Subject: Low transport robot for our hire fleet

Hello,

We hire out handling equipment by the month to warehouses and works halls. Customers keep asking for a low robot that drives under a load stand, lifts it and carries it away. We want 200 a year. Each hire brings new operators and careless knocks. Between hires the robots are hoisted into vans, so they need lifting points and may weigh 210 kg at most.

Our stands leave 275 mm clear underneath and a clear square of 1,100 mm between their legs. The robot must raise 300 kg until the feet are at least 20 mm off the floor. It must then be able to turn on the spot under the stand while the stand keeps its heading. The load's centre may lie 200 mm from the middle in any direction, and 600 mm above the floor. Some sites have gates 750 mm wide.

Loaded, it should travel at 1.3 m/s or more, climb 5% and cross 5 mm steps at floor joints. It finds its place from printed codes on the floor and under the stands. It has to work an eight-hour shift on one charge; our chargers and docks are for 48 V. The halls are dry, between 0 and 50 °C, and IP20 is enough.

It must stop by itself for people, and anybody at either end must be able to stop it by hand. A raised load has to stay up if the power fails. If a robot dies in an aisle, two people must be able to push it away.

Please tell us what you propose, and where you can't meet this.

Regards,
Fleet purchasing

---

**1. What the stand and the load dictate**

I allow 180 kg for the robot, so 480 kg moves with a full load. The deck top stands at 250 mm when lowered and 310 mm when raised. It enters with 25 mm to spare and lifts the stand 35 mm. The lift carries the load plus about 45 kg of plate, ring, deck and turn drive: 345 × 9.81 = 3.38 kN.

**2. Turning inside the legs**

Two driven wheels at mid-length steer by their difference in speed, and four castors steady the body. One steered wheel at the nose would need only one traction drive. But the robot would then turn about a fixed axle near its tail. With that axle 335 mm behind the middle, the nose sweeps 475 + 335 = 810 mm, a circle of 1.62 m. Turning about its middle, the 950 × 650 mm body sweeps about 1.0 m.

**3. Grip without tipping**

The frame stands on its castors. Each drive wheel hangs on a rocker pivoted 172 mm behind it, and a coil spring presses the rocker down 272 mm from the pivot. The spring gives (117 − 80) × 8.75 = 324 N, which is 324 × 272/172 = 512 N at the wheel. The drive's own weight brings that to about 600 N.

The alternative is to link each drive wheel to its front castor, so that grip grows with the load. The frame would then rest on a pivot about 168 mm ahead of the middle. A load 200 mm ahead puts the common centre of mass at 125 mm. That leaves 4,709 N × 0.043 m = 202 N m against tipping, and a stop at 1.5 m/s² needs 310 N m. It tips. A pivot two thirds of the way forward would hold, but with the load 200 mm behind the middle it leaves the two wheels only 4,709 × 210/558/3 = 590 N. So I accept fixed grip.

A forward stop presses each wheel down by a further 360 × 62/172 = 130 N. It needs a friction of 720/1,460 = 0.49. In reverse the rocker unloads the wheel, so I brake at 1 m/s², which needs 0.47.

The front castors sit on arms with polyurethane springs, which take up twist in the floor. Steel stops limit rockers and arms; rubber buffers catch them when the robot is hoisted.

**4. Wheel drives**

On 5%, with 2% for rolling, the robot needs 480 × 9.81 × 0.07 = 330 N. That is 13.6 N m at each 165 mm wheel. A 400 W servo and a 16:1 wheel reducer give 19 N m rated and 55 N m peak. A full stop takes 30 N m. At 3,000 rpm the wheel would reach 1.62 m/s; I set 1.5 m/s forwards and 1.3 m/s in reverse. The reducer's bearings are rated for 400 kg. They see about 100 kg in a stop with the wheel 10 mm up.

**5. A lift that rests on its linkage**

A central jack would be simplest, but it would stand where the floor camera looks down and the stand camera looks up. Four screws leave the middle free, but must be kept in step. I use one crank, two lever shafts, four bell cranks and four links.

The crank's throw is 30 mm and half a turn gives 60 mm. Both ends are dead centres, so the load rests on the linkage and not on the motor's brake. At mid-stroke the crank needs about 3.38 kN × 0.03 m = 100 N m. The 400 W servo through 125:1 gives 140 N m, and half a turn takes 5 s at 36°/s. The reducer's output bearings are rated for 6 kN and 300 N m of tilt. The rod pulls with about 3.4 kN, 58 mm outside them, which makes about 200 N m.

The links can't hold the plate sideways. Two 25 mm rods, 256 mm apart, do that. When the deck's brake holds 211 N m, each takes 211/0.256 = 820 N.

**6. Keeping the stand's heading**

A slewing ring with outside teeth carries the 850 × 580 mm deck, and its 184 mm opening leaves the upper camera its view. A 300 kg load spread over 1.2 m square, 200 mm off centre, has an inertia of 72 + 12 = 84 kg m². Reaching 45°/s in one second takes 66 N m, and a 5% slope can add 29 N m. The 200 W drive gives 80 N m rated and 200 N m peak. The motor rides on the lift plate, so no cable crosses the turning joint.

**7. A true base in a welded frame**

Welding draws a frame out of true, and the shafts and guide rods need one plane. The lift therefore stands on its own 10 mm plate, milled before it goes in. Ten M8 screws hold it up against five ledges, which are skimmed after welding. 

**8. Power, stopping and recovery**

The battery holds 48 × 36 = 1,728 Wh, or 216 W for eight hours. I estimate an average of 190 W.

Laser scanners look ahead and behind, and contact bumpers wrap both ends. Stop buttons sit at the front left and rear right. A two-channel safety controller brakes the motors, then cuts torque. If power fails, the spring brakes give 2 × 2 × 16/0.0825 = 776 N, which stops 480 kg in 0.70 m on the level when it drives forwards, if the friction reaches 388/740 = 0.52. In reverse that needs a friction of 388/460 = 0.84, so the tyres may skid either way. A small standby battery, switched by the key, opens the wheel brakes for pushing; the lift stays braked.

The front cover's charging leads run along the right rail and most of its signal leads along the left; the lift motor's lead runs outside the left rail. The lift's three leads hang in one clamped loop.

**Making 200 a year**

- Frame: S235 plates, laser-cut with locating tabs and welded; pivots reamed and ledges skimmed afterwards.
- Rockers and castor arms: 20 mm S355, laser-cut and welded to turned hubs. A rocker's reducer seat and hub are bored in one set-up, so wheel and pivot are parallel.
- Levers, rods and links: S355, laser-cut and faced, because thickness sets end play. Their pins are case-hardened and ground.
- Bearing blocks and guide towers: machined 6061.
- Deck: 12 mm 6061, laser-cut, with edges broken.
- Lift plate's band: 2 mm 5052 strip, bent to the plate's outline and glued on.
- Shells and fascias: vacuum-formed ABS with 3° of draft.
- Arch trims: injection-moulded ABS; a slide forms the feet.
- Skirts: rolled 304, to take knocks low down.
- Pinion guard and camera hood: printed PA12.
- Bought: motors, reducers, slewing ring, castors, bearings, battery, drives, sensors, camera pane and safety units.

**Assembly and service**

1. Weld, machine and coat the frame; glue the camera pane on the lift base and screw the base in from below.
2. Fit floor camera, lift drive and crank.
3. Fit both lever shafts in their blocks, then guide towers, tie rods and connecting rod.
4. Pin in arms and rockers, wind down the springs, and fit drives, wheels and castors.
5. Build lift plate, band, turn drive and ring on the bench; lower them into the guides and hang the links.
6. Fit drives, boards, scanners and harness, then the battery.
7. Fit trims, skirts, shells and top cover, and the deck last.

A wheel comes off from outside with its cap and eight screws. Two plugs part the front cover's leads. A battery exchange means removing deck and top cover; charging is done in place.

**Check against the brief**

- 300 kg: to be tested; the drives suffice by calculation.
- 275 mm under the stand: met, 250 mm.
- 1,100 mm between legs: met, about 1.0 m swept.
- 750 mm gates: met for the robot alone, 650 mm. Missed with a stand, which has 1,100 mm between its legs; can loads go another way there?
- Feet 20 mm up: 35 mm at the middle. One degree of lean costs 10 mm at a leg 575 mm out; deck bending comes on top. With the load 200 mm ahead, the front castors' springs alone cost 7 mm there, as each castor sinks 1,320 × (117/54)²/1,200 = 5 mm. The worst corner has to be worked out, and the springs made stiffer if it stays under 20 mm. To be tested.
- Stand keeps its heading: met, the deck turns endlessly and needs 66 + 29 = 95 N m of the drive's 200 N m peak.
- Load 200 mm off centre, 600 mm high: on the level, a forward stop keeps the rear castors down by calculation; downhill, to be tested. A load to one side unloads one wheel and needs more friction; to be tested.
- 1.3 m/s: met on the level, 1.5 m/s forwards and 1.3 m/s in reverse. Down 5%, to be tested, as it hangs on stopping. A friction of 0.4 gives 561 N forwards and 420 N in reverse, and the slope takes 235 N of either, which leaves 0.68 and 0.385 m/s². With 0.3 s of delay a skid ends after 0.45 + 1.66 = 2.11 m forwards and 0.39 + 2.20 = 2.59 m in reverse, inside fields of 2.2 m and 2.7 m. Fields of 1.5 m and 1.8 m would allow only about 1.2 m/s and 1.05 m/s there.
- 5% slope: met for torque, 13.6 of 19 N m. Driving up forwards unloads the wheels, so grip needs a friction of 330/1,080 = 0.31, which the friction tests must confirm.
- 5 mm steps: missed from standstill. Two front castors carrying 1,730 N need 1,040 N of push, and as that push also unloads the drive wheels, a friction of over 1.2. With a run-up, to be tested. A robot stopped at a joint must back off and take one; if that isn't enough, could you have the joints ramped?
- Position codes: one camera each way; reading, downwards through the pane, to be tested.
- Eight hours: to be tested; the estimate leaves 12% on a new battery, which must be exchanged once it has lost that much.
- 48 V: met for the voltage; plug and dock contacts are still to be matched to yours.
- 0 to 50 °C: to be tested.
- IP20: met from above. With the deck up, a 13 mm slot would open under the lift plate; on the way there, 24.5 mm would be open over the plate's edge when a 12.5 mm ball first fits under the deck. A band round the plate, reaching 5 mm below it and 14 mm above, leaves 8 mm and 10.5 mm. Missed at the sides, where 14.5 mm is open round each tyre, and from below, at the wheel and castor wells and beside the reducers; a clear pane closes the floor camera's window. Liners must shut off the wells and the reducers' openings yet leave rockers and castors free; their shape has to be worked out.
- Stopping for people: missed close along the flanks; ahead and behind, where the fields reach 2.2 m and 2.7 m, to be tested. Backing down a 5% slope, a stop needs a friction of 0.76, so the robot may skid. The safety controller sees only the wheels' speed and not the slope, so the fields always allow for a skid down 5%; the price is that the robot slows sooner for anything in its way. With a load they must be measured from the stand's foremost point, not from the bumper: a 1.2 m stand juts out 600 − 475 = 125 mm, and more when it stands askew, while a skid leaves only 90 mm to spare ahead. Friction tests must confirm the 0.4 behind these fields; if they show less, the speed must come down. The scanners don't see close along the flanks, and the legs of a carried stand mask part of their view. Their safety rating is still to be settled. Safety-rated scanners at opposite corners must replace them, with the same fields ahead and behind and covering the flanks too; their places, where no leg hides the stand's path, have to be worked out.
- Stop by hand at either end: to be tested without a load, missed with one. There is one button at each, but only 143 and 185 mm above the floor, and under the stand when loaded. Radio stop buttons must hang at two opposite corners of the stand, so that every side has one when the robot turns under it, and the robot must refuse to carry it without both. How it links with the pair on the stand it lifts has to be worked out.
- Load stays up: met at both ends of the stroke by dead centre; between them the motor's brake holds, with 1.3 × 125 = 163 N m against 100 N m.
- Pushing by two people: brakes release; force to be tested.
- 210 kg and lifting points: about 180 kg, to be weighed; the deck has four M10 eye threads, and hoisting by them is to be tested.
- 200 a year: the processes chosen suit it, but the hours for welding, machining and assembly have to be worked out.
- New operators and careless knocks: steel skirts protect the robot low down; the ABS shells above them, and handling by newcomers, are to be tested.

The gap under the deck is open, and a hand can be crushed there as it lowers. A skirt must close it, folding flat at every deck angle and leaving the scanners their view; how has to be worked out, and it may use up some of the 25 mm to spare under the stand.

The model that follows doesn't have the skirt, the liners, the safety-rated scanners or the radio stop buttons yet. No robot can be released to you before they are in and proven, and before friction tests have confirmed the fields.

design.py (build123d, millimetres) builds the pieces and their assembly, and ends with product, the parts list, where each made piece names the folder of its shop programs. Its other words: bodies: what moves as one, the first standing still; joins: how the copies of a body hold; joints: a tree, each at 0 in the pose drawn; stops: copies that meet at the end of a range; loops: pins that close a linkage; couples: gears, screws, belts and cables; rolls: how it runs on the floor; springs: their two ends; cables: drawn only; order: each copy with the way it comes from, and how far; show: about six seconds of the product at work; along: threaded on before the wire is fixed; bends: pressed aside as the other moves; carries: the load of its use; yearly: how many are made in a year; spec: the ratings, loads, sizes and flows of such a product; drives: what moves each axis; tools: tool points with their payload; unit: two parts of one bought reducer or screw. Part 1 of 4:

FILE: design.py
"""Under-ride lifting robot, 300 kg. The front points to -x, the left side to -y."""
import functools
import math

from build123d import *


def sin(a):
    return math.sin(math.radians(a))


def cos(a):
    return math.cos(math.radians(a))


def tan(a):
    return math.tan(math.radians(a))


def polar(r, angle, centre=(0, 0)):
    return centre[0] + r * cos(angle), centre[1] + r * sin(angle)


def ring(d, count, start=0, centre=(0, 0)):
    return [polar(d / 2, start + 360 * k / count, centre) for k in range(count)]


def corners(dx, dy, centre=(0, 0)):
    return [(centre[0] + i * dx, centre[1] + j * dy) for i in (-1, 1) for j in (-1, 1)]


def mirrored(points):
    return [(x, side * y) for side in SIDES for x, y in points]


def bearing_to(a, b):
    return math.degrees(math.atan2(b[1] - a[1], b[0] - a[0]))


def elbow(a, first, b, second):
    """Angle of an arm about a whose tip lies at the second length from b, on the clockwise side."""
    span = math.dist(a, b)
    return bearing_to(a, b) - math.degrees(math.acos((first**2 + span**2 - second**2) / (2 * first * span)))


SIDES = ENDS = (-1, 1)  # left, right; front, rear
PITCH = {3: 0.5, 4: 0.7, 5: 0.8, 6: 1, 8: 1.25, 10: 1.5}
CLEAR = {3: 3.4, 4: 4.5, 5: 5.5, 6: 6.6, 8: 9, 10: 11}
LEAD_IN, SKIM = 0.5, 0.5  # SKIM: what is milled off each face of a plate whose thickness counts
EDGE_BREAK, BRUSHED_BREAK = 0.4, 0.25  # on the cut edges that a hand meets, by a cutter and by a brush
ON_BASE, ON_TOP = (Align.CENTER, Align.CENTER, Align.MIN), (Align.CENTER, Align.CENTER, Align.MAX)

# ---- Body: straight sides, bowed ends, round corners
HALF_L, HALF_W, BOW_R, CORNER_R = 463, 313, 760, 150
GROUND, BELT_Z, SHELF_Z, TOP_Z = 25, 72, 180, 225
DRAFT, WALL, BOND = 3, 3, 0.27
NOSE_X, NOSE_R, VEE_ANGLE, VEE_LEAN = -262, 150, 33, 25
SHOULDER_R, BROW_R, COVE_R = 10, 12, 18
SEAM, NOTCH_X, NOTCH_Y = 0.5, 4, 301
ARCH_R, TRIM_R, TRIM_WALL, TRIM_FOOT, LINER_R, LINER_Y, TRIM_SCREW = 118, 117, 2.5, 3, 99, 264, (110, 280)
COVER_T, COVER_INSET, COVER_VEE, COVER_LAP = 3, 26, 34, 14
FASCIA_WINDOW = {-1: (281, 277, 162), 1: (290, 266, 209)}  # half width below, half width above, top
FASCIA_X, FASCIA_LAP = {-1: 362, 1: 355}, 6
RECESS_X, RECESS_Z, RECESS_W, RECESS_H, RECESS_DRAFT = -441, 106, 210, 38, 20
CONTROL_Y, PANEL_HOLE, PANEL_THREAD, PANEL_NOTCH = (-80, -40, 0, 40, 80), 22.5, 22, 3.2  # IEC 60947-5-1
STOP_AT = {-1: (40, 143), 1: (22, 185)}  # angle on the corner and z: front left and rear right, for both ends and both sides
LENS = {-1: (236.5, 107, 63, 22), 1: (252, 156, 10, 97)}  # y, z, width and height, seen along x
LENS_ANGLE, LIGHT_DEPTH = {-1: 32, 1: 39}, 18
REAR_WINDOW, CONTACT_WINDOW = (174.5, 200, 65), (96, 98, 30)  # z, width, height
HOOD_X, HOOD_L, HOOD_W, HOOD_H = -403, 62, 56, 15
HOOD_SCREWS, HOOD_CABLE_X = [(HOOD_X + 20, side * 18) for side in SIDES], HOOD_X + 16
SKIRT_T, SKIRT_TOP, SKIRT_SCREW_Z, SHELL_SCREW_Z = 3, BELT_Z - SEAM, 56, 82
BRACKET_X, BRACKET_PITCH, BRACKET_W, BRACKET_T, BRACKET_FOOT, BRACKET_KNEE, BRACKET_TOP = 183, 30, 46, 4, 30, 71, 92
BRACKET_SCREW_IN, BRACKET_SCREW_PITCH, SHELL_WASHER = 21, 24, (4.3, 12, 1)  # ISO 7093
END_BRACKET_ANGLE, END_BRACKET_W, END_SCREW_Z = 9, 20, 64
STAY_ANGLE, STAY_INSET, STAY_TOP = 11.5, 7.2, 80
BUMPER_X, BUMPER_Z, BUMPER_H, BUMPER_T, BUMPER_LEAD_Y = 273, 36, 21, 12, 20

# ---- Deck
LIFT_STROKE, LIFT_NOW = 60, 15
# Lowered, the deck is 7 above the top cover and 4.8 above its screws; 300 kg far out bend it down 2.3 at its tip and 1.2 over the screws
DECK_PLAN, DECK_Z, DECK_T, MAT_T = (425, 290, 700, 170), 235, 12, 3
DECK_BORE, DECK_SCREW_D = 184, 285
DECK_SCREWS, DECK_DOWEL = ring(DECK_SCREW_D, 8), polar(DECK_SCREW_D / 2, 22.5)  # the dowel lets the deck on at its home angle only
EYES, EYE_PAD = corners(222.5, 210), 30  # a DIN 580 M10 eye seats on its pad, and its 17 mm shank ends 2 above the top cover
END_INSET, SIDE_INSET = (372, 65, 120), (260, 63, 35)  # place, length, width

# ---- Wheels, rockers and casters
WHEEL_D, WHEEL_W, WHEEL_Y, CORE_D = 165, 44, 288, 135
AXLE_Z = WHEEL_D / 2
CORE_ROOM_D, WEB_Z, WEB_T, HEAD_ROOM_D, PILOT_D = 112, 2, 10, 70, 32
CAP_D, CAP_T, CAP_Z = 122, 2, 19.5
WHEEL_SCREWS, CAP_SCREWS = ring(50, 8, 22.5), ring(100, 8)
DRIVE_SPIGOT, DRIVE_FLANGE_D, DRIVE_FLANGE_T, DRIVE_SCREWS = 80, 110, 10, ring(96, 6)
CASTER_X, CASTER_Y, CASTER_H, CASTER_D, CASTER_TRAIL = 335, 215, 95, 70, 22
CASTER_PLATE, CASTER_PLATE_T, CASTER_HOLES, CASTER_WELL_D, PAD_T = (76, 84, 9), 5, (29, 33), 134, 12

# ---- Suspension
ROCKER_Y, ROCKER_T, ROCKER_PIVOT_X, PIVOT_Z, SWING = 220, 20, 172, 62, 3.4  # a wheel rises or falls 10, and stops on steel 4 short of its arch
EYE_BOSS_R, NOSE_TIP_X, NOSE_TOP, SPRING_X, SPRING_Z = 25, -75, 93, -100, 83
SPRING_SEAT, SEAT_HOLE, SEAT_FORK = (59, 42), 21, 13  # length and width; the fork takes the rocker's nose
SPRING_WIRE, SPRING_D, SPRING_COILS, SPRING_FREE, SPRING_L = 4, 35, 10, 117, 80  # 8.75 N/mm
POST_D, POST_STEM_D, POST_THREADS, SPRING_CAP_D = 26, 16, (18, 30), 38
CASTER_ARM_Y, CASTER_PIVOT_X, CUSHION_X, CUSHION_D, CUSHION_H, CUSHION_SQUEEZE, HEEL_X = CASTER_Y - ROCKER_T / 2, -218, -164, 40, 30, 0.2, (-139, -128)
BUFFER_X, BUFFER_D, BUFFER_H = (-68, -256), 20, 15  # under a rocker and under a caster arm, which hang on them when the robot is hoisted
PIVOT_D, PIVOT_PLAY, PIVOT_L, PIVOT_END_PLAY, PIVOT_BUSH = 20, 0.05, 96, 0.4, (23, 16.5, 30, 1.5)  # the bush: outside, length, flange and its thickness
PIVOT_HUB_D, PIVOT_HUB_L, PIVOT_COLLAR_D, PIVOT_COLLAR_L, WELD_PLAY = 32, 65, 36, 15, 0.3
PIVOT_LUG_W, PIVOT_LUG_TOP, KEEPER_T, KEEPER_SIZE, KEEPER_AT, KEEPER_PLAY, KEEPER_SCREWS = 48, 88, 4, (42, 17), 7, 0.2, [(side * 13, 16) for side in SIDES]

# ---- Bearings 6205 in blocks, for both lever shafts
BEARING_BORE, BEARING_D, BEARING_W, INNER_RING_D = 25, 52, 15, 33.6
JOURNAL_D, HOUSING_D = BEARING_BORE + 0.01, BEARING_D - 0.03  # k5 and N7
BLOCK_T, BLOCK_R, BLOCK_FOOT_L, BLOCK_FOOT_H, BLOCK_THROAT = 20, 32, 104, 12, 44
BLOCK_SCREW_X, BLOCK_DOWEL_X, DOWEL_D, DOWEL_L = 44, 22, 6, 16
DOWEL_FIT, DOWEL_DEPTH, DOWEL_FLOAT = DOWEL_D + 0.02, 10, 2  # one block of a shaft stands on its dowel by a hole, the other by a slot along the shaft
SEAT_D, PRESS, DOWEL_HOLE = 32, 0.04, DOWEL_D - 0.02

# ---- Lift: crank, connecting rod, two lever shafts, tie rods and links
SHAFT_X, SHAFT_D, LEVER_SHOULDER = (-185, 95), 40, 127
ARM, ROD_SLOPE, CRANK_THROW, CON_ROD_L, LINK_L = 80, 23, LIFT_STROKE / 2, 110, 95
LEVER_Y, LEVER_T, LEVER_HUB_R, EYE_R, LINK_T, LINK_W = 105, 19, 28, 15, 11, 20
KEY_W, KEY_H, KEY_L, KEY_DEPTH, KEY_Y, KEY_PLAY = 10, 8, 25, 5, 112.5, 0.03  # DIN 6885 A
PIN_D, PIN_PLAY, PIN_COLLAR_D, PIN_COLLAR_T = 16, 0.04, 21, 1.5
BUSH_D, BUSH_FLANGE_T, BUSH_LEAD_IN, END_PLAY = 18, 1, 1, 0.4
BUSH_AT = PIN_COLLAR_T + END_PLAY  # from the lever's face, like the clip and the pin's tip
CLIP_D, CLIP_T, CLIP_AT = 12, 1.3, BUSH_AT + BUSH_FLANGE_T + LINK_T + END_PLAY  # DIN 6799
PIN_OUT = CLIP_AT + 3.5
# The crank is screwed flat on the reducer's output flange: seven M6 12.9 grip with 340 N m against a peak of 230, and the rod's pull adds 1.2 kN to a screw's 13
LIFT_SPIGOT, LIFT_FLANGE_D, LIFT_PILOT, CRANK_HUB_R, HEAD_ROOM = 80, 64, (25, 6), 35, (11, 6.5)  # HEAD_ROOM: for an M6 cap screw
LIFT_FLANGE_SCREWS = ring(50, 8, 180)
CRANK_DOWEL, DOWEL_VENT = polar(25, 22.5), 3  # pressed into the crank to a shoulder, on the bench; it slips into the flange, so no press bears on the reducer
CRANK_SCREWS = LIFT_FLANGE_SCREWS[1:]  # the crank pin stands over the eighth
MOTOR_PLATE_Y, MOTOR_PLATE_T, SWITCH_R, FLAG_ANGLE = 93, 10, 58, -45
LIFT_RATIO, LIFT_SEAT_D = 125, LIFT_SPIGOT + 0.2  # the seat has room for what welding draws
SHIELD_Y, SHIELD_Z, SHIELD_L, SHIELD_H, SHIELD_T, SHIELD_FLANGE = 145, 104, 130, 132, 3, (27, 52)
SHIELD_SCREWS = [(SHIELD_Y + 18, z) for z in (50, 78)]
PLATE_Z, PLATE_T, PLATE_R, PLATE_X, PLATE_HALF_W, PLATE_GAP = 181, 14, 160, (-128, 200), 130, 6
LUG_W, LUG_SCREW_X, LUG_THREAD, LUG_SEAT = 34, 9, 16, (44, LEVER_T + 0.06, 2)  # a groove in the plate: length, width, depth
BAND_T, BAND_BOND, BAND_DROP, BAND_RISE = 2, 0.1, 5, 14  # round the plate's edge; with the deck over it, no 12.5 ball gets past the top cover's edge at any height
# Two rods 256 apart take the deck's torque: 820 N each when its brake holds 211 N m, and 6 MPa at the edge of a bronze bush
GUIDES, ROD_D, ROD_L, ROD_PLAY, ROD_SOCKET, ROD_THREAD, ROD_HEAD_ROOM = mirrored([(-62, 128)]), 25, 135, 0.08, (25.02, 2.5), 22, (18, 6.5)
TOWER_D, TOWER_H, TOWER_FOOT_D, TOWER_FOOT_W, TOWER_FOOT_H, TOWER_THROAT, TOWER_PILOT_D, TOWER_PILOT_H = 44, 135, 84, 56, 12, 27, 32, 3
GUIDE_BUSH_D, GUIDE_BUSH_L, TOWER_SCREWS = 33, 60, corners(15, 31)
HALF_CHORD = math.sqrt(ARM**2 - CRANK_THROW**2)
CRANK_AT = polar(-CON_ROD_L, ROD_SLOPE, polar(HALF_CHORD, 90 + ROD_SLOPE, (SHAFT_X[0], AXLE_Z)))
LUG_X = [x + 77 for x in SHAFT_X]
LUG_Z = AXLE_Z - CRANK_THROW + LINK_L
LEVER_ANGLE = elbow((SHAFT_X[0], AXLE_Z), ARM, (LUG_X[0], LUG_Z + LIFT_NOW), LINK_L)
ARM_TIPS = [polar(ARM, LEVER_ANGLE, (x, AXLE_Z)) for x in SHAFT_X]
ROD_TIPS = [polar(ARM, LEVER_ANGLE + 90 + ROD_SLOPE, (x, AXLE_Z)) for x in SHAFT_X]
LUG_TIPS = [(x, LUG_Z + LIFT_NOW) for x in LUG_X]
CRANK_ANGLE = elbow(CRANK_AT, CRANK_THROW, ROD_TIPS[0], CON_ROD_L)
CRANK_TIP = polar(CRANK_THROW, CRANK_ANGLE, CRANK_AT)
LIFT_SCREWS, CRANK_SWITCHES = ring(100, 4, 45, CRANK_AT), ring(2 * SWITCH_R, 2, ROD_SLOPE + FLAG_ANGLE, CRANK_AT)

# ---- Deck turn: slewing ring and pinion
MODULE, RING_TEETH, PINION_TEETH, GEAR_W, GEAR_Z, BACKLASH = 2, 156, 24, 20, 5, 0.1
RACE_D, INNER_RING_H, RING_SCREWS, RING_DOWELS = 248, 34, ring(212, 8), ring(212, 2, 67.5)
PINION_ANGLE, TURN_SPIGOT, TURN_SHAFT_D, TURN_KEY_W, TURN_KEY_TOP = -22, 50, 14, 5, 9.3
PINION_AT = polar(MODULE * (RING_TEETH + PINION_TEETH) / 2, PINION_ANGLE)
TURN_SCREWS, HOME_AT = ring(70, 4, 45, PINION_AT), polar(137, 15)
END_WASHER_T, GUARD_R, GUARD_T, GUARD_H, GUARD_FOOT, GUARD_EARS = 3, 29, 2.5, 36, 3, [(-2, -42), (-2, 42)]
GUARD_SCREWS = [polar(math.hypot(*ear), PINION_ANGLE + bearing_to((0, 0), ear), PINION_AT) for ear in GUARD_EARS]
LUG_SCREWS = mirrored([(x + s * LUG_SCREW_X, LEVER_Y + LEVER_T / 2) for x in LUG_X for s in SIDES])

# ---- Welded frame
FLOOR_T, FLOOR_INSET, RIB_T, TAB_L, TAB_H, TAB_PLAY = 10, 3.5, 8, 30, 8, 0.1
FLOOR_Z = GROUND + FLOOR_T
FIXTURE_D, FLOOR_FIXTURE = 8, corners(300, 60)  # four holes screw the plate down while its edges are chamfered
# The lift stands on a base of its own, which is milled as an open plate and screwed from below to five ledges. These are skimmed in one plane after welding, with the frame upside down.
# The motor plate's heel stands on the fifth, so that the connecting rod's 3.4 kN come back through the base
BASE_X, BASE_HALF_W, BASE_T, BASE_GAP, BASE_NOTCH, BASE_SEAT_X, BASE_SEAT_Y = (-238, 150), 172.5, 10, 1.5, (3.5, 123), -210, 84  # the notch: depth and half width
SOLE_SKIM, BASE_HEAD_ROOM, BASE_FIXTURE = 1, (15, 3), corners(140, 70, (sum(BASE_X) / 2, 0))  # four holes screw the base down while it is milled
SOLE_Z = FLOOR_Z + SOLE_SKIM
BASE_TOP = SOLE_Z + SOLE_SKIM
LEDGE_L, LEDGE_W, LEDGE_STEP, FRONT_LEDGE_Y, LEDGE_SCREWS, LEDGE_DOWEL = 96, 30, 6.5, 72, [(side * 36, -19) for side in SIDES], (0, -19)  # holes from the middle of its welded edge
RAIL_Y, WALL_Y, BULKHEAD_X, BULKHEAD_HALF_W, CROSS_X, TAIL_X = 180, 138, 208, 268, -250, 392
CROSS_TOP, TAIL_TOP, SEAT_END = 90, 141, (383, 262)
RAIL_TABS, WALL_TABS, BULKHEAD_TABS, CROSS_TABS, TAIL_TABS, MOTOR_TABS = (-200, 150), (240, 370), (-230, 0, 230), (-50, 50), (-70, 70), (-350, -290)
SEAT_TABS, SEAT_TAB_H = (255, 335), 6
RAIL_COVER_X, WALL_COVER_X, BULKHEAD_COVER_Y = (-70, 40, 150), 288, 245
STRAP_X, STRAP_W, STRAP_T, STRAP_Z = 320, 30, 3, 218
COVER_SCREWS = mirrored([*[(x, RAIL_Y + RIB_T / 2) for x in RAIL_COVER_X], (WALL_COVER_X, WALL_Y + RIB_T / 2), (BULKHEAD_X + RIB_T / 2, BULKHEAD_COVER_Y)])

# ---- Electrics
BATTERY_X, BATTERY_SIZE, PLUG_AT = 303, (173, 274, 180), (250, 95, 204)
HANDLE_WELL, HANDLE_D = (48, 110, 38), 12
EAR_T = 3
SERVO_X, SERVO_Z, SERVO_EARS, SERVO_H = 148, (114, 180), (46, 22), 30
WALL_UNIT_AT, WALL_UNIT_EARS = (335, 186), 57
BULKHEAD_UNIT_AT, BULKHEAD_UNIT_EARS = (228, 198), 28
TAIL_UNIT_AT, TAIL_UNIT_EARS = (53, 60), [(side * 46, 0) for side in SIDES]
RELAY_AT, RELAY_EARS = (100, 96), [(side * 26, 0) for side in SIDES]
TRAY_AT, TRAY_SIZE, TRAY_T, TRAY_SCREWS, ANTENNA_AT = (297, 207), (142, 102), 2, [(-62, 0), (61, 0)], (61, 24)
SEAT_Z = CASTER_H + PAD_T
BOARD_SIZE, BOARD_T, BOARD_SCREWS, STANDOFF_H = (100, 80), 1.6, corners(45, 35), 8
LIGHT_SIZE, LIGHT_SCREWS, LIGHT_PLUGS = (72, 16), [(-31, 0), (31, 0)], [(-20, 0), (20, 0)]
POWER_PLUGS = {"battery minus": (-38, -22), "battery plus": (-22, -22), "contactor in": (-6, -22), "contactor out": (-6, -3), "converter": (33, -33), "precharge": (16, -32),
               "chopper": (-34, 33), "right wheel": (-16, 33), "left wheel": (4, 33), "turn": (21, 33), "lift": (35, 33)}
FUSES = {name: (POWER_PLUGS[name][0] + 3, 16) for name in ("right wheel", "left wheel", "turn", "lift", "chopper")}
CONTROL_PLUGS = {"supply": (44, -14), "rear lights": (44, 8), "charging": (44, 22), "start": (-44, -12), "key": (-44, 6), "standby": (-44, 23), "drives": (-27, -34), "safety": (0, -34), "computer": (24, -34),
                 "lift low": (-28, 34), "lift high": (-12, 34), "home": (4, 34), "front lights": (24, 34)}
SCANNER_X, SCANNER_Z, SCANNER_W, SCANNER_H, SCANNER_SCREWS = (-335, 428), (163, 144), 56, 62, [(-18, -18), (18, 18)]
STAND_X, STAND_W, STAND_FOOT, STAND_T = -368, 70, 30, 3
STAND_SCREWS = mirrored([(STAND_X - 18, 22)])
SHELF_SCREWS = mirrored([(TAIL_X + RIB_T / 2, 80)])
NICHE_X, NICHE_L, NICHE_HALF_W, NICHE_H, NICHE_HOLE = TAIL_X - 1, 48, 105, 77, (424, 21, 12)  # the hole: x, height, diameter
CABLE_WAYS, MOTOR_WAY = [(163, 152, 24, 56, 4), (243, 141, 32, 46, 6)], (66, 116, 26)  # in the bulkhead; in the rail
SADDLE_X, SADDLE_Z, OUTER_SADDLE_X, COVER_PLUG_AT, COVER_PLUG_L = (-155, 38), 147.5, -175, (-4, 159), 40
COVER_PLUG_EARS = [(side * 26, 0) for side in SIDES]
CAMERA_EARS, CAMERA_HOLE, RING_LIGHT_D, LENS_L = [(-28, 0), (28, 0)], 44, 40, 7
CAMERA_Z, CAMERA_WINDOW = 100 + LENS_L, (100, 70)  # the lower lens is 100 above the floor, and sees 120 x 80 of it through the window
CAMERA_PANE = (108, 84, 3)  # lies on the lift's base, between the feet of the camera's bridge
BRIDGE_HALF_L, BRIDGE_W, BRIDGE_FOOT = 55, 60, 27
BRIDGE_SCREWS = [(end * (BRIDGE_HALF_L + 18), 0) for end in ENDS]
CLAMP_AT, CLAMP_L, CLAMP_EARS, CLAMP_Z, CLAMP_WAYS = (62, 56), 14, [(0, -20), (0, 20)], 6.5, {3: -9, 4: -3, 7: 6}  # for the lift's leads; diameter: y
CLAMP_SCREWS = [(CLAMP_AT[0] + u, CLAMP_AT[1] + v) for u, v in CLAMP_EARS]
SPEAKER_AT, SPEAKER_EARS = (-395, -82), [(0, -28), (0, 28)]
CONTACT_EARS = [(side * 58, CONTACT_WINDOW[0]) for side in SIDES]
CRATE_FOOT, CRATE_H, CRATE_TAPER, CRATE_RIM, CRATE_WALL = (710, 480), 405, 5, 22, 4


# ======================================================================== Places and features
def at(x, y, z, way=(0, 0, 1)):
    return Location(Plane((x, y, z), z_dir=way))


def facing(side, x, y, z):
    """A piece whose z points to that side of the robot, and whose y points up."""
    return Pos(x, y, z) * Rot(0, 0, 90 + 90 * side) * Rot(90, 0, 0)


def lengthwise(side, y, thickness, origin=(0, 0), angle=0):
    """A plate drawn in x and z, with its inner face y from the middle."""
    return Pos(origin[0], side * y + thickness * (side > 0), origin[1]) * Rot(90, 0, 0) * Rot(0, 0, angle)


def crosswise(x):
    return Location(Plane.YZ.offset(x))


def corner_of(half_l=HALF_L, half_w=HALF_W, bow=BOW_R, corner=CORNER_R):
    """Centre of a corner's arc, and the angle at which it meets the bow."""
    angle = math.degrees(math.asin((half_w - corner) / (bow - corner)))
    return half_l - bow + (bow - corner) * cos(angle), half_w - corner, angle


def on_corner(end, side, angle, z, depth):
    """A place on the leaning wall of a corner, so deep under the shell's outside; z points out."""
    cx, cy, _ = corner_of()
    x, y = polar(CORNER_R - (z - BELT_Z) * tan(DRAFT), angle, (cx, cy))
    out = Vector(end * cos(angle) * cos(DRAFT), side * sin(angle) * cos(DRAFT), sin(DRAFT))
    return Location(Plane(Vector(end * x, side * y, z) - out * depth, x_dir=Vector(0, 0, 1).cross(out), z_dir=out))


def flat(place):
    return place.position.X, place.position.Y


def holes(points, d):
    """Round holes in the sketch at hand."""
    with Locations(*points):
        Circle(d / 2, mode=Mode.SUBTRACT)


def window(x, y, w, h, r):
    with Locations((x, y)):
        RectangleRounded(w, h, r, mode=Mode.SUBTRACT)


def tabs(places):
    with Locations(*[(u, FLOOR_Z - TAB_H / 2) for u in places]):
        Rectangle(TAB_L, TAB_H)


def disc(d, z0, z1, mode=Mode.ADD):
    with Locations((0, 0, z0)):
        Cylinder(d / 2, z1 - z0, align=ON_BASE, mode=mode)


def block(x, y, z, length, width, height, mode=Mode.ADD):
    with Locations((x, y, z)):
        Box(length, width, height, align=ON_BASE, mode=mode)


def bore(places, d, depth):
    with Locations(*places):
        Cylinder(d / 2, depth, align=ON_TOP, mode=Mode.SUBTRACT)


def tapped(places, d, depth):
    """Blind threads, with the core drilled three pitches deeper."""
    bore(places, d, depth)
    bore(places, d - PITCH[d], depth + 3 * PITCH[d])


def countersunk(places, d, depth):
    """For ISO 10642."""
    bore(places, CLEAR[d], depth)
    with Locations(*places):
        Cone(CLEAR[d] / 2, 1.12 * d, 1.12 * d - CLEAR[d] / 2, align=ON_TOP, mode=Mode.SUBTRACT)


def lead_in(places, d, size=LEAD_IN):
    with Locations(*places):
        Cone(d / 2, d / 2 + size, size, align=ON_TOP, mode=Mode.SUBTRACT)


def lead_ins(points, d, thickness, size=LEAD_IN):
    """At both mouths of holes through a plate."""
    lead_in(level(points, 0, -1) + level(points, thickness), d, size)


def rims(face, least=30):
    """The outline of a face, and those of its openings and slots."""
    return [face.outer_wire(), *[w for w in face.inner_wires() if max(w.bounding_box().size) > least]]


def break_rims(*faces, size=EDGE_BREAK):
    """Chamfers them, on these faces of the part at hand."""
    chamfer([edge for face in faces for rim in rims(face) for edge in rim.edges()], size)


def break_mouths(*lots):
    """Of holes in a plate's underside; each lot is a diameter and its points."""
    for d, points in lots:
        lead_in(level(points, 0, -1), d, EDGE_BREAK)


def level(points, z, way=1):
    return [at(x, y, z, (0, 0, way)) for x, y in points]


def turned(profile):
    """Revolves a profile of (diameter, z) into the part at hand."""
    with BuildSketch(Plane.XZ) as section:
        Polygon(*[(d / 2, z) for d, z in profile], align=None)
    revolve(section.sketch, Axis.Z)


def plate(sketch, thickness):
    with BuildPart() as p:
        extrude(sketch, thickness, dir=(0, 0, 1))
    return p.part


def web(a, ra, b, rb):
    """Two round ends and the straight flanks between them, in the sketch at hand."""
    way, lean = bearing_to(a, b), math.degrees(math.acos((ra - rb) / math.dist(a, b)))
    for centre, r in ((a, ra), (b, rb)):
        with Locations(centre):
            Circle(r)
    Polygon(polar(ra, way - lean, a), polar(rb, way - lean, b), polar(rb, way + lean, b), polar(ra, way + lean, a), align=None)


def keyway(width, top):
    with Locations((top / 2, 0)):
        Rectangle(top, width, mode=Mode.SUBTRACT)


def gear_outline(teeth, start=0):
    """Involute teeth of 20 degrees with rounded roots; one stands at the start angle."""
    pitch_r = MODULE * teeth / 2
    base_r, tip_r, root_r, foot_r = pitch_r * cos(20), pitch_r + MODULE, pitch_r - 1.25 * MODULE, pitch_r - 0.8 * MODULE

    def half(r):
        roll = math.acos(min(base_r / r, 1))
        return math.degrees((math.pi * MODULE - 2 * BACKLASH) / (4 * pitch_r) + tan(20) - math.radians(20) - math.tan(roll) + roll)

    edges, step = [], 360 / teeth
    for k in range(teeth):
        a = start + k * step
        rise, fall = ([polar(r, a + s * half(r)) for r in (foot_r, pitch_r, tip_r)] for s in (-1, 1))
        gap = [fall[0], polar(root_r, a + step / 2), polar(foot_r, a + step - half(foot_r))]
        edges += [Edge.make_three_point_arc(*points) for points in (rise, [rise[2], polar(tip_r, a), fall[2]], fall[::-1], gap)]
    return Face(Wire(edges))


BLOCKS = [facing(side, x, side * LEVER_SHOULDER, AXLE_Z) for x in SHAFT_X for side in SIDES]
BLOCK_SCREWS = [flat(b * Pos(s * BLOCK_SCREW_X, 0, BLOCK_T / 2)) for b in BLOCKS for s in SIDES]
BLOCK_DOWELS = [flat(b * Pos((-1) ** k * BLOCK_DOWEL_X, 0, BLOCK_T / 2)) for k, b in enumerate(BLOCKS)]
CASTERS = [(end * CASTER_X, side * CASTER_Y) for end in ENDS for side in SIDES]
SPRING_POSTS, CUSHIONS = mirrored([(SPRING_X, ROCKER_Y + ROCKER_T / 2)]), mirrored([(CUSHION_X, CASTER_Y)])
BUFFERS = mirrored([(BUFFER_X[0], ROCKER_Y + ROCKER_T / 2)]) + mirrored([(BUFFER_X[1], CASTER_Y)])
PIVOTS = [(x, side) for x in (ROCKER_PIVOT_X, CASTER_PIVOT_X) for side in SIDES]  # both rockers, then both caster arms; each pin lies in the side rail and a lug
PIVOT_HUB_Y = ROCKER_Y + ROCKER_T + PIVOT_COLLAR_L - PIVOT_HUB_L
PIVOT_LUG_Y = PIVOT_HUB_Y + PIVOT_HUB_L + PIVOT_BUSH[3] + PIVOT_END_PLAY
PIVOT_PIN_Y = RAIL_Y + LEAD_IN
LEDGES = [Pos(x, side * RAIL_Y, FLOOR_Z) * Rot(0, 0, 90 - 90 * side) for x in SHAFT_X for side in SIDES] + [Pos(CROSS_X + RIB_T, FRONT_LEDGE_Y, FLOOR_Z) * Rot(0, 0, 90)]
BASE_SCREWS, BASE_DOWELS = [flat(ledge * Pos(*p)) for ledge in LEDGES for p in LEDGE_SCREWS], [flat(ledge * Pos(*LEDGE_DOWEL)) for ledge in LEDGES[1::2]]
TOWER_FEET = [(x + u, y + v) for x, y in GUIDES for u, v in TOWER_SCREWS]
SIDE_BRACKETS = [Pos(end * BRACKET_X, side * (HALF_W - SKIRT_T), 0) * Rot(0, 0, 90 * side) for end in ENDS for side in SIDES]
END_BRACKET_R = math.sqrt((BOW_R - SKIRT_T) ** 2 - (END_BRACKET_W / 2) ** 2)
END_BRACKETS, STAYS = ([Rot(0, 0, 90 - 90 * end) * Pos(HALF_L - BOW_R, 0, 0) * Rot(0, 0, side * angle) * Pos(r, 0, 0) for end in ENDS for side in SIDES]
                       for angle, r in ((END_BRACKET_ANGLE, END_BRACKET_R), (STAY_ANGLE, BOW_R - STAY_INSET)))
BRACKET_FEET = [flat(b * Pos(-BRACKET_SCREW_IN, s * BRACKET_SCREW_PITCH / 2, 0)) for b in SIDE_BRACKETS for s in SIDES] + [flat(b * Pos(-BRACKET_SCREW_IN, 0, 0)) for b in END_BRACKETS + STAYS]
TRIM_SCREWS = mirrored([(end * TRIM_SCREW[0], TRIM_SCREW[1]) for end in ENDS])
SPEAKER_SCREWS = [(SPEAKER_AT[0] + u, SPEAKER_AT[1] + v) for u, v in SPEAKER_EARS]
TAIL_UNIT_SCREWS = [(side * TAIL_UNIT_AT[0] + u, TAIL_UNIT_AT[1]) for side in SIDES for u, _ in TAIL_UNIT_EARS]
RELAY_SCREWS = [(RELAY_AT[0] + u, RELAY_AT[1]) for u, _ in RELAY_EARS]
SERVO_SCREWS = [p for z in SERVO_Z for p in corners(*SERVO_EARS, (SERVO_X, z))]
RAIL_SCREWS = SERVO_SCREWS + [(x, SADDLE_Z) for x in (*SADDLE_X, OUTER_SADDLE_X)] + [(COVER_PLUG_AT[0] + u, COVER_PLUG_AT[1]) for u, _ in COVER_PLUG_EARS]
WALL_UNIT_SCREWS = [(WALL_UNIT_AT[0] + s * WALL_UNIT_EARS, WALL_UNIT_AT[1]) for s in SIDES]
BULKHEAD_UNIT_SCREWS = [(side * BULKHEAD_UNIT_AT[0] + s * BULKHEAD_UNIT_EARS, BULKHEAD_UNIT_AT[1]) for side in SIDES for s in SIDES]
SEAT_TRAY_SCREWS = [(TRAY_AT[0] + u, TRAY_AT[1] + v) for u, v in TRAY_SCREWS]
SEAT_ANTENNA = (TRAY_AT[0] + ANTENNA_AT[0], TRAY_AT[1] + ANTENNA_AT[1])
SHELL_SCREW_X = [BRACKET_X + s * BRACKET_PITCH / 2 for s in SIDES]
KNEE = Pos(0, 0, BRACKET_KNEE + 1) * Rot(0, -DRAFT, 0)  # the leaning top of a side bracket
SHELL_SCREW_UP = (SHELL_SCREW_Z - BELT_Z) / cos(DRAFT)
FLOOR_THREADS = {8: CUSHIONS, 6: BUFFERS, 5: BRACKET_FEET + STAND_SCREWS + TRIM_SCREWS, 4: SPEAKER_SCREWS}
BASE_THREADS = {8: BLOCK_SCREWS, 6: TOWER_FEET, 5: BRIDGE_SCREWS, 4: CLAMP_SCREWS}


# ======================================================================== Covers
@functools.cache
def plan(inset=0, sizes=(HALF_L, HALF_W, BOW_R, CORNER_R)):
    """The outline from above."""
    half_l, half_w, bow, corner = sizes
    cx, cy, angle = corner_of(*sizes)
    with BuildSketch() as s:
        with BuildLine():
            CenterArc((half_l - bow, 0), bow - inset, -angle, 2 * angle)
            CenterArc((cx, cy), corner - inset, angle, 90 - angle)
            CenterArc((cx, -cy), corner - inset, -90, 90 - angle)
            mirror(about=Plane.YZ)
            for side in SIDES:
                Line((-cx, side * (half_w - inset)), (cx, side * (half_w - inset)))
        make_face()
    return s.sketch


def vee(inset=0):
    """All that lies behind the V-shaped wall of the scanner shelf."""
    with BuildSketch() as s:
        with BuildLine():
            nose = CenterArc((NOSE_X + NOSE_R, 0), NOSE_R - inset, 180 - VEE_ANGLE, 2 * VEE_ANGLE)
            far = nose @ 0 + Vector(sin(VEE_ANGLE), cos(VEE_ANGLE)) * 450
            Polyline(nose @ 0, far, (700, far.Y), (700, -far.Y), (far.X, -far.Y), nose @ 1)
        make_face()
    return s.sketch


@functools.cache
def crown(inset=0):
    """The outline of the top cover."""
    with BuildSketch() as s:
        add(plan(COVER_INSET + inset))
        add(vee(COVER_VEE + inset), mode=Mode.INTERSECT)
        fillet([v for v in s.vertices() if v.X < 0 and abs(v.Y) > 200], 50 - inset)
    return s.sketch


@functools.cache
def drafted(inset, z0, z1):
    with BuildPart() as p:
        extrude(Plane.XY.offset(z0) * plan(inset / cos(DRAFT) + (z0 - BELT_Z) * tan(DRAFT)), z1 - z0, taper=DRAFT)
    return p.part


@functools.cache
def hull(inset=0, foot=BELT_Z):
    """The shell as a solid; with an inset, the room inside it."""
    shelf, top = SHELF_Z - inset, TOP_Z - inset
    with BuildPart() as scoop:
        block(0, 0, shelf, 1600, 1200, 80)
        extrude(Plane.XY.offset(shelf) * vee(inset / cos(VEE_LEAN) - inset * tan(VEE_LEAN)), 80, taper=VEE_LEAN, mode=Mode.SUBTRACT)
        fillet([e for e in scoop.edges().group_by(Axis.Z)[0] if -400 < e.center().X < 100 and abs(e.center().Y) < 400], COVE_R + inset)
    with BuildPart() as p:
        add(drafted(inset, foot, top))
        add(scoop.part, mode=Mode.SUBTRACT)
        fillet([e for e in p.edges().filter_by_position(Axis.Z, shelf - 0.01, shelf + 0.01) if e.center().X < -400], BROW_R - inset)
        fillet(p.faces().sort_by(Axis.Z)[-1].edges(), SHOULDER_R - inset)
    return p.part


def top_opening():
    """What the top cover hides, with the notch at the seam."""
    with BuildSketch() as s:
        add(crown(COVER_LAP))
        RectangleRounded(2 * NOTCH_X, 2 * NOTCH_Y, 3.5)
    return s.sketch


def fascia_window(end):
    below, above, top = FASCIA_WINDOW[end]
    with BuildSketch() as s:
        Polygon((-below, BELT_Z - 20), (below, BELT_Z - 20), (below, BELT_Z), (above, top), (-above, top), (-below, BELT_Z), align=None)
        fillet(s.vertices().group_by(Axis.Y)[-1], 8)
    return s.sketch


def scanner_hole():
    with BuildSketch() as s:
        with Locations((SCANNER_X[0], 0)):
            RectangleRounded(SCANNER_W + 4, SCANNER_W + 4, 10)
    return s.sketch


def shell(end):
    with BuildPart() as p:
        add(hull())
        add(hull(WALL, BELT_Z - 15), mode=Mode.SUBTRACT)
        split(bisect_by=Plane((end * SEAM, 0, 0), z_dir=(end, 0, 0)))
        extrude(Plane.XY.offset(TOP_Z + 1) * top_opening(), -12, mode=Mode.SUBTRACT)
        extrude(Plane.YZ.offset(end * 330) * fascia_window(end), end * 150, mode=Mode.SUBTRACT)
        with BuildSketch(Plane.XZ) as cut:
            with Locations((0, AXLE_Z)):
                Circle(ARCH_R)
            with Locations(*[(end * x, SHELL_SCREW_Z) for x in SHELL_SCREW_X]):
                Circle(2.5)
        extrude(cut.sketch, HALF_W + 5, both=True, mode=Mode.SUBTRACT)
        if end < 0:
            extrude(Plane.XY.offset(SHELF_Z + 1) * scanner_hole(), -6, mode=Mode.SUBTRACT)
            bore(level(HOOD_SCREWS, SHELF_Z), CLEAR[3], WALL)
            bore([at(HOOD_CABLE_X, 0, SHELF_Z)], 10, WALL)
    return p.part


def make_front_shell():
    return shell(-1)


def make_rear_shell():
    return shell(1)


@functools.cache
def fascia_form(end, inset):
    """The solid behind a fascia's outside or inside; the front one has the control recess."""
    with BuildPart() as p:
        add(drafted(WALL + BOND + inset, BELT_Z - 20, TOP_Z + 10))
        split(bisect_by=Plane((end * (FASCIA_X[end] - 20), 0, 0), z_dir=(end, 0, 0)))
        if end < 0:
            grow = inset * (1 / cos(RECESS_DRAFT) - tan(RECESS_DRAFT))
            with BuildPart(mode=Mode.PRIVATE) as recess:
                with BuildSketch(Plane.YZ.offset(RECESS_X - 30)):
                    with Locations((0, RECESS_Z)):
                        wider = grow + (30 + inset) * tan(RECESS_DRAFT)
                        RectangleRounded(RECESS_W + 2 * wider, RECESS_H + 2 * wider, 15 + wider)
                extrude(amount=30 + inset, taper=RECESS_DRAFT)
                fillet(recess.faces().sort_by(Axis.X)[-1].edges(), 3 + inset)
            add(recess.part, mode=Mode.SUBTRACT)
            fillet(max((w for f in p.faces() for w in f.inner_wires()), key=lambda w: w.length).edges(), 7.5 - inset)
    return p.part


def lens_window(end, side, grow=0):
    y, z, w, h = LENS[end]
    with BuildSketch() as s:
        with Locations((side * y, z)):
            SlotOverall(max(w, h) + 2 * grow, min(w, h) + 2 * grow, rotation=90 * (h > w))
    return s.sketch


def fascia_cuts(end):
    with BuildSketch() as s:
        for side in SIDES:
            add(lens_window(end, side))
        if end < 0:
            with Locations(*[(y, RECESS_Z) for y in CONTROL_Y]):
                Circle(PANEL_HOLE / 2)
            with Locations(*[(y, RECESS_Z + PANEL_HOLE / 2 - 2) for y in CONTROL_Y]):
                SlotOverall(7.4, PANEL_NOTCH, rotation=90)
        else:
            for z, w, h in (REAR_WINDOW, CONTACT_WINDOW):
                with Locations((0, z)):
                    RectangleRounded(w, h, 6)
    return s.sketch


def stop_place(end, depth):
    return on_corner(end, end, *STOP_AT[end], depth)


def fascia(end):
    with BuildPart() as p:
        add(fascia_form(end, 0))
        add(fascia_form(end, WALL), mode=Mode.SUBTRACT)
        block(end * (FASCIA_X[end] + 60), 0, BELT_Z, 120, 2 * HALF_W, FASCIA_WINDOW[end][2] + FASCIA_LAP - BELT_Z, Mode.INTERSECT)
        extrude(Plane.YZ.offset(end * 370) * fascia_cuts(end), end * 100, mode=Mode.SUBTRACT)
        bore([stop_place(end, 0)], PANEL_HOLE, 15)
    return p.part


def make_front_fascia():
    return fascia(-1)


def make_rear_fascia():
    return fascia(1)


def light_place(end, side):
    """The underside of a light board; the rear ones stand upright."""
    return on_corner(end, side, LENS_ANGLE[end], LENS[end][1], LIGHT_DEPTH + BOARD_T) * Rot(0, 0, 90 * (end > 0))


@functools.cache
def lens(end):
    """An opal lens for the left side: a plug in the fascia's window, a flange behind it, two bosses for the board."""
    behind = 2 * WALL + 1.5 * BOND
    with BuildPart() as p:
        for grow, outer, inner in ((-0.4, WALL - 0.8, behind + 1), (5, behind, behind + 2.5)):
            with BuildPart(mode=Mode.PRIVATE) as layer:
                extrude(Plane.YZ.offset(end * 350) * lens_window(end, -1, grow), end * 120)
                add(drafted(outer, BELT_Z, TOP_Z), mode=Mode.INTERSECT)
                add(drafted(inner, BELT_Z, TOP_Z), mode=Mode.SUBTRACT)
            add(layer.part)
        feet = [light_place(end, -1) * Pos(x, y, BOARD_T) for x, y in LIGHT_SCREWS]
        with Locations(*feet):
            Cylinder(3.5, 10.5 if end > 0 else 7.5, align=ON_BASE)
        bore([f * Rot(180, 0, 0) for f in feet], 2.3, 9)
    return p.part


def other_hand(part):
    with BuildPart() as p:
        add(part)
        mirror(about=Plane.XZ, mode=Mode.REPLACE)
    return p.part


def make_left_front_lens():
    return lens(-1)


def make_right_front_lens():
    return other_hand(lens(-1))


def make_left_rear_lens():
    return lens(1)


def make_right_rear_lens():
    return other_hand(lens(1))


def make_top_cover():
    with BuildSketch() as s:
        add(crown())
        add(lift_outline(PLATE_GAP), mode=Mode.SUBTRACT)
        holes(COVER_SCREWS, 5.5)
    return plate(s.sketch, COVER_T)


def make_camera_hood():
    nose = HOOD_X - HOOD_L / 2
    with BuildPart() as p:
        with BuildSketch(Plane.XY.offset(SHELF_Z)):
            with Locations((HOOD_X, 0)):
                RectangleRounded(HOOD_L, HOOD_W, 6)
        extrude(amount=HOOD_H, taper=8)
        fillet(p.faces().sort_by(Axis.Z)[-1].edges(), 2)
        block(nose + 9, 0, SHELF_Z, 22, 42.4, 11.4, Mode.SUBTRACT)  # the camera's pocket
        block(HOOD_X + 4, 0, SHELF_Z, 38, 24, 12.5, Mode.SUBTRACT)  # its cable's way
        bore(level(HOOD_SCREWS, SHELF_Z, -1), 2.2, 9)
    return p.part


ARCH_SOLE, ARCH_BACK = FLOOR_Z - AXLE_Z, HALF_W - 14
ARCH_MIDDLE = [(2 * LINER_R - 2, LINER_Y), (2 * LINER_R + 2, HALF_W - 7.5), (2 * TRIM_R - 13, HALF_W - 2.2), (2 * TRIM_R - 7, HALF_W - 2.2),
               (2 * TRIM_R - TRIM_WALL - 1, HALF_W - 4), (2 * TRIM_R - TRIM_WALL, ARCH_BACK)]  # inside the wall
TRIM_COVE, TRIM_ROOT = 1.5, 0.8  # radii in the ring's inside corners and at the roots of its feet


def make_arch_trim():
    """About the wheel's axis, z outward from the robot's middle: a dished ring, a liner and two feet."""
    face, w = HALF_W - 1, TRIM_WALL
    inside = [(LINER_R + w, face - 7.5), (TRIM_R - 6.5, face - w), (TRIM_R - w - 0.6, face - w)]
    outside = [(TRIM_R - 0.6, face), (TRIM_R - 7, face), (LINER_R, face - 5.5)]
    with BuildPart() as p:
        with BuildSketch(Plane.XZ) as section:
            Polygon((LINER_R - 2, LINER_Y), (LINER_R - 2 + w, LINER_Y), *inside, (TRIM_R - w, ARCH_BACK), (TRIM_R, ARCH_BACK), *outside, align=None)
            for points, r in ((inside, TRIM_COVE), (outside, TRIM_COVE + w)):
                fillet([section.vertices().sort_by_distance((*point, 0))[0] for point in points], r)
        revolve(section.sketch, Axis.Z)
        split(bisect_by=Plane((0, GROUND - AXLE_Z, 0), z_dir=(0, 1, 0)))
        block(0, ARCH_SOLE - 10, LINER_Y, 2 * TRIM_R, 20, ARCH_BACK - 1 - LINER_Y, Mode.SUBTRACT)
        with BuildPart(mode=Mode.PRIVATE) as feet:  # ribs behind the ring
            turned([*ARCH_MIDDLE, (2 * TRIM_R + 24, ARCH_BACK), (2 * TRIM_R + 22, LINER_Y)])
            with BuildSketch(Plane.YZ):
                Polygon((ARCH_SOLE, LINER_Y), (ARCH_SOLE + TRIM_FOOT - 0.2, LINER_Y), (ARCH_SOLE + TRIM_FOOT + 0.4, face), (ARCH_SOLE - 0.3, face), (ARCH_SOLE, ARCH_BACK - 1), align=None)
            extrude(amount=2 * TRIM_R, both=True, mode=Mode.INTERSECT)
        add(feet.part)
        roots = [e for e in p.edges().filter_by_position(Axis.Y, ARCH_SOLE - 1, ARCH_SOLE + 2 * TRIM_FOOT) if e.is_interior and abs(e.center().Z - ARCH_BACK) > 1.5]
        fillet(roots, TRIM_ROOT)
        bore([at(end * TRIM_SCREW[0], ARCH_SOLE + TRIM_FOOT + 1, TRIM_SCREW[1], (0, 1, 0)) for end in ENDS], 6, TRIM_FOOT + 1)
    return p.part


def make_skirt():
    """The rear one; the front one is the same piece turned round. It carries the bumper."""
    with BuildPart() as p:
        with BuildSketch(Plane.XY.offset(GROUND)):
            add(plan())
            add(plan(SKIRT_T), mode=Mode.SUBTRACT)
            split(bisect_by=Plane.YZ)
        extrude(amount=SKIRT_TOP - GROUND)
        break_rims(*p.faces().filter_by(Plane.XY), size=BRUSHED_BREAK)
        with BuildSketch(Plane.XZ) as cut:
            with Locations((0, AXLE_Z)):
                Circle(ARCH_R)
            with Locations(*[(x, SKIRT_SCREW_Z) for x in SHELL_SCREW_X]):
                Circle(2.5)
        extrude(cut.sketch, HALF_W + 5, both=True, mode=Mode.SUBTRACT)
        bore([b * at(SKIRT_T + 2, 0, END_SCREW_Z, (1, 0, 0)) for b in END_BRACKETS[2:]], 5, 8)
        bore([at(HALF_L + 1, -BUMPER_LEAD_Y, BUMPER_Z + BUMPER_H / 2, (1, 0, 0))], 10, 8)  # the bumper's lead
    return p.part


def bent(path, width, thickness=BRACKET_T):
    """A strip along y, bent through the points (x, z) of its middle line; the inner radius is one thickness."""
    with BuildPart() as p:
        with BuildSketch(Plane.XZ):
            with BuildLine():
                FilletPolyline(*path, radius=1.5 * thickness)
            trace(line_width=thickness)
        extrude(amount=width / 2, both=True)
    return p.part


FOOT_LINE = [(-BRACKET_FOOT, FLOOR_Z + BRACKET_T / 2), (-BRACKET_T / 2, FLOOR_Z + BRACKET_T / 2)]
SIDE_BRACKET_LINE = [*FOOT_LINE, (-BRACKET_T / 2, BRACKET_KNEE + 1), polar(BRACKET_TOP - BELT_Z, 90 + DRAFT, (-BRACKET_T / 2, BRACKET_KNEE + 1))]
END_BRACKET_LINE = [*FOOT_LINE, (-BRACKET_T / 2, BELT_Z - 1)]
STAY_LINE = [*FOOT_LINE, (-BRACKET_T / 2, STAY_TOP)]
STAND_LINE = [(STAND_X - STAND_FOOT, FLOOR_Z + STAND_T / 2), (STAND_X + STAND_T / 2, FLOOR_Z + STAND_T / 2), (STAND_X + STAND_T / 2, SCANNER_Z[0] - STAND_T / 2), (SCANNER_X[0] + SCANNER_W / 2, SCANNER_Z[0] - STAND_T / 2)]
SKIRT_SEATS = [at(0, s * BRACKET_PITCH / 2, SKIRT_SCREW_Z, (1, 0, 0)) for s in SIDES]
SHELL_SEATS = [KNEE * at(0, s * BRACKET_PITCH / 2, SHELL_SCREW_UP, (1, 0, 0)) for s in SIDES]


def make_side_bracket():
    with BuildPart() as p:
        add(bent(SIDE_BRACKET_LINE, BRACKET_W))
        bore([at(-BRACKET_SCREW_IN, s * BRACKET_SCREW_PITCH / 2, FLOOR_Z + BRACKET_T) for s in SIDES], 6.5, BRACKET_T)
        bore([s * Pos(0, 0, 1) for s in SKIRT_SEATS + SHELL_SEATS], 4, BRACKET_T + 2)
    return p.part


def make_end_bracket():
    with BuildPart() as p:
        add(bent(END_BRACKET_LINE, END_BRACKET_W))
        bore([at(-BRACKET_SCREW_IN, 0, FLOOR_Z + BRACKET_T)], 6.5, BRACKET_T)
        bore([at(0, 0, END_SCREW_Z, (1, 0, 0))], 4, BRACKET_T)
    return p.part


def make_fascia_stay():
    """Backs the fascia's lower edge when a plug or a button is pushed"""
    with BuildPart() as p:
        add(bent(STAY_LINE, END_BRACKET_W))
        bore([at(-BRACKET_SCREW_IN, 0, FLOOR_Z + BRACKET_T)], 6.5, BRACKET_T)
    return p.part

# ======================================================================== Deck
def make_deck():
    with BuildPart() as p:
        with BuildSketch():
            add(plan(0, DECK_PLAN))
            holes([(0, 0)], DECK_BORE)
            holes(EYES, 10)  # M10 for lifting eyes
            holes([DECK_DOWEL], CLEAR[DOWEL_D])
        extrude(amount=DECK_T)
        break_rims(*p.faces().filter_by(Plane.XY))
        countersunk(level(DECK_SCREWS, DECK_T), 8, DECK_T)
    return p.part


def make_deck_mat():
    with BuildSketch() as s:
        add(plan(1, DECK_PLAN))
        holes([(0, 0)], DECK_BORE + 2)
        holes(DECK_SCREWS, 20)
        for x, y in EYES:
            window(x, y, EYE_PAD + 1, EYE_PAD + 1, 1)
        for way in ENDS:
            window(way * END_INSET[0], 0, END_INSET[1] + 1, END_INSET[2] + 1, 2.5)
            window(0, way * SIDE_INSET[0], SIDE_INSET[1] + 1, SIDE_INSET[2] + 1, 2.5)
    return plate(s.sketch, MAT_T)


def make_eye_pad():
    with BuildSketch() as s:
        Rectangle(EYE_PAD, EYE_PAD)
        holes([(0, 0)], CLEAR[10])
    return plate(s.sketch, MAT_T)


def inset(length, width):
    with BuildSketch() as s:
        RectangleRounded(length, width, 2)
    return plate(s.sketch, MAT_T)


def make_end_inset():
    return inset(*END_INSET[1:])


def make_side_inset():
    return inset(*SIDE_INSET[1:])


# ======================================================================== Frame: plates that stand in the floor plate by tabs
def base_outline(grow=0):
    with BuildSketch() as s:
        with Locations((sum(BASE_X) / 2, 0)):
            RectangleRounded(BASE_X[1] - BASE_X[0] + 2 * grow, 2 * (BASE_HALF_W + grow), 5)
        with Locations((BASE_X[0] - grow, 0)):
            Rectangle(2 * BASE_NOTCH[0], 2 * (BASE_NOTCH[1] - grow), mode=Mode.SUBTRACT)  # leaves the floor round the cross member's tabs
    return s.sketch


def floor_outline():
    with BuildSketch() as s:
        add(plan(FLOOR_INSET))
        for side in SIDES:
            window(0, side * (LINER_Y + 31), 2 * LINER_R - 8, 64, 5)  # wheel
            window(0, side * (HALF_W + 4), 2 * ARCH_R, 40, 3)  # arch trim
            window(0, side * (ROCKER_Y + 20), 92, 80, 5)  # reducer
        holes(CASTERS, CASTER_WELL_D)
        add(base_outline(BASE_GAP), mode=Mode.SUBTRACT)
        holes([SPEAKER_AT], 34)
        holes(FLOOR_FIXTURE, FIXTURE_D)
        along = mirrored([(x, RAIL_Y + RIB_T / 2) for x in RAIL_TABS] + [(x, WALL_Y + RIB_T / 2) for x in WALL_TABS[:1]])
        across = [(x + RIB_T / 2, y) for x, ys in ((BULKHEAD_X, BULKHEAD_TABS), (CROSS_X, CROSS_TABS), (TAIL_X, TAIL_TABS)) for y in ys]
        motor, lugs = [(x, MOTOR_PLATE_Y + MOTOR_PLATE_T / 2) for x in MOTOR_TABS], [(x, side * (PIVOT_LUG_Y + PAD_T / 2)) for x, side in PIVOTS]
        for places, length, width in ((along, TAB_L, RIB_T), (across, RIB_T, TAB_L), (motor, TAB_L, MOTOR_PLATE_T), (lugs, TAB_L, PAD_T)):
            with Locations(*places):
                Rectangle(length + 4 * TAB_PLAY, width + 2 * TAB_PLAY, mode=Mode.SUBTRACT)
        for d, points in FLOOR_THREADS.items():
            holes(points, d)
    return s.sketch


def make_floor_plate():
    with BuildPart() as p:
        extrude(floor_outline(), FLOOR_T, dir=(0, 0, 1))
        break_rims(*p.faces().filter_by(Plane.XY))
        break_mouths(*FLOOR_THREADS.items(), (FIXTURE_D, FLOOR_FIXTURE))
        countersunk(level(SPRING_POSTS, 0, -1), 8, FLOOR_T)
    return p.part


def make_base_ledge():
    """Lies on the floor plate and reaches over the opening for the lift's base. It is welded to its wall from above, so that no bead stands in the base's way."""
    with BuildPart() as p:
        with BuildSketch():
            with Locations((0, -LEDGE_W / 2)):
                Rectangle(LEDGE_L, LEDGE_W)
            holes(LEDGE_SCREWS, 8)
            holes([LEDGE_DOWEL], DOWEL_HOLE)
        extrude(amount=PAD_T)
        block(0, -LEDGE_STEP - LEDGE_W / 2, 0, LEDGE_L, LEDGE_W, SOLE_SKIM, Mode.SUBTRACT)
    return p.part


def base_slot(grow=0):
    """The rear dowel only clocks the base."""
    with BuildSketch(Plane.XY.offset(BASE_T - SOLE_SKIM)) as s:
        with Locations(BASE_DOWELS[1]):
            SlotCenterToCenter(DOWEL_FLOAT, DOWEL_FIT + 2 * grow)
    return s.sketch


def make_lift_base():
    """Two lanes and the front edge are faced in one plane; they carry the blocks and the towers, and bear on the ledges."""
    seat = BASE_T - SOLE_SKIM
    with BuildPart() as p:
        with BuildSketch():
            add(base_outline())
            window(0, 0, *CAMERA_WINDOW, 10)
            holes(GUIDES, TOWER_PILOT_D + 0.04)
            holes(BASE_SCREWS, CLEAR[8])
            holes(BASE_FIXTURE, FIXTURE_D)
            holes(BLOCK_DOWELS, DOWEL_HOLE)
            holes(BASE_DOWELS[:1], DOWEL_FIT)
            for d, points in BASE_THREADS.items():
                holes(points, d)
        extrude(amount=BASE_T)
        break_rims(p.faces().sort_by(Axis.Z)[0])
        for side in SIDES:
            block(0, side * (BASE_SEAT_Y + BASE_HALF_W / 2), seat, 2 * HALF_L, BASE_HALF_W, SOLE_SKIM, Mode.SUBTRACT)
        block(BASE_X[0], 0, seat, 2 * (BASE_SEAT_X - BASE_X[0]), 2 * BASE_HALF_W, SOLE_SKIM, Mode.SUBTRACT)
        extrude(base_slot(), -BASE_T, mode=Mode.SUBTRACT)
        extrude(base_slot(LEAD_IN), -LEAD_IN, taper=45, mode=Mode.SUBTRACT)
        lead_in(level(BASE_DOWELS[:1], seat), DOWEL_FIT)
        bore(level(BASE_SCREWS, 0, -1), *BASE_HEAD_ROOM)
        break_mouths(*BASE_THREADS.items(), (FIXTURE_D, BASE_FIXTURE), (BASE_HEAD_ROOM[0], BASE_SCREWS), (DOWEL_HOLE, BLOCK_DOWELS), (DOWEL_FIT, BASE_DOWELS[:1]))
    return p.part


def top_edge(places, z=TOP_Z):
    return [at(u, z, RIB_T / 2, (0, 1, 0)) for u in places]


RAIL_PIVOTS = [(x, PIVOT_Z) for x in (ROCKER_PIVOT_X, CASTER_PIVOT_X)]


def make_side_rail():
    nose = CROSS_X + RIB_T
    with BuildPart() as p:
        with BuildSketch():
            Polygon((nose, FLOOR_Z), (BULKHEAD_X, FLOOR_Z), (BULKHEAD_X, TOP_Z), (-85, TOP_Z), (-135, 165), (nose + 40, 165), (nose, 125), align=None)
            tabs(RAIL_TABS)
            window(0, 80, 80, 110, 15)  # the drive motor swings here
            holes([MOTOR_WAY[:2]], MOTOR_WAY[2])
            holes(RAIL_SCREWS, 4)
            holes(RAIL_PIVOTS, PIVOT_D)
        extrude(amount=RIB_T)
        tapped(top_edge(RAIL_COVER_X), 4, 9)
    return p.part
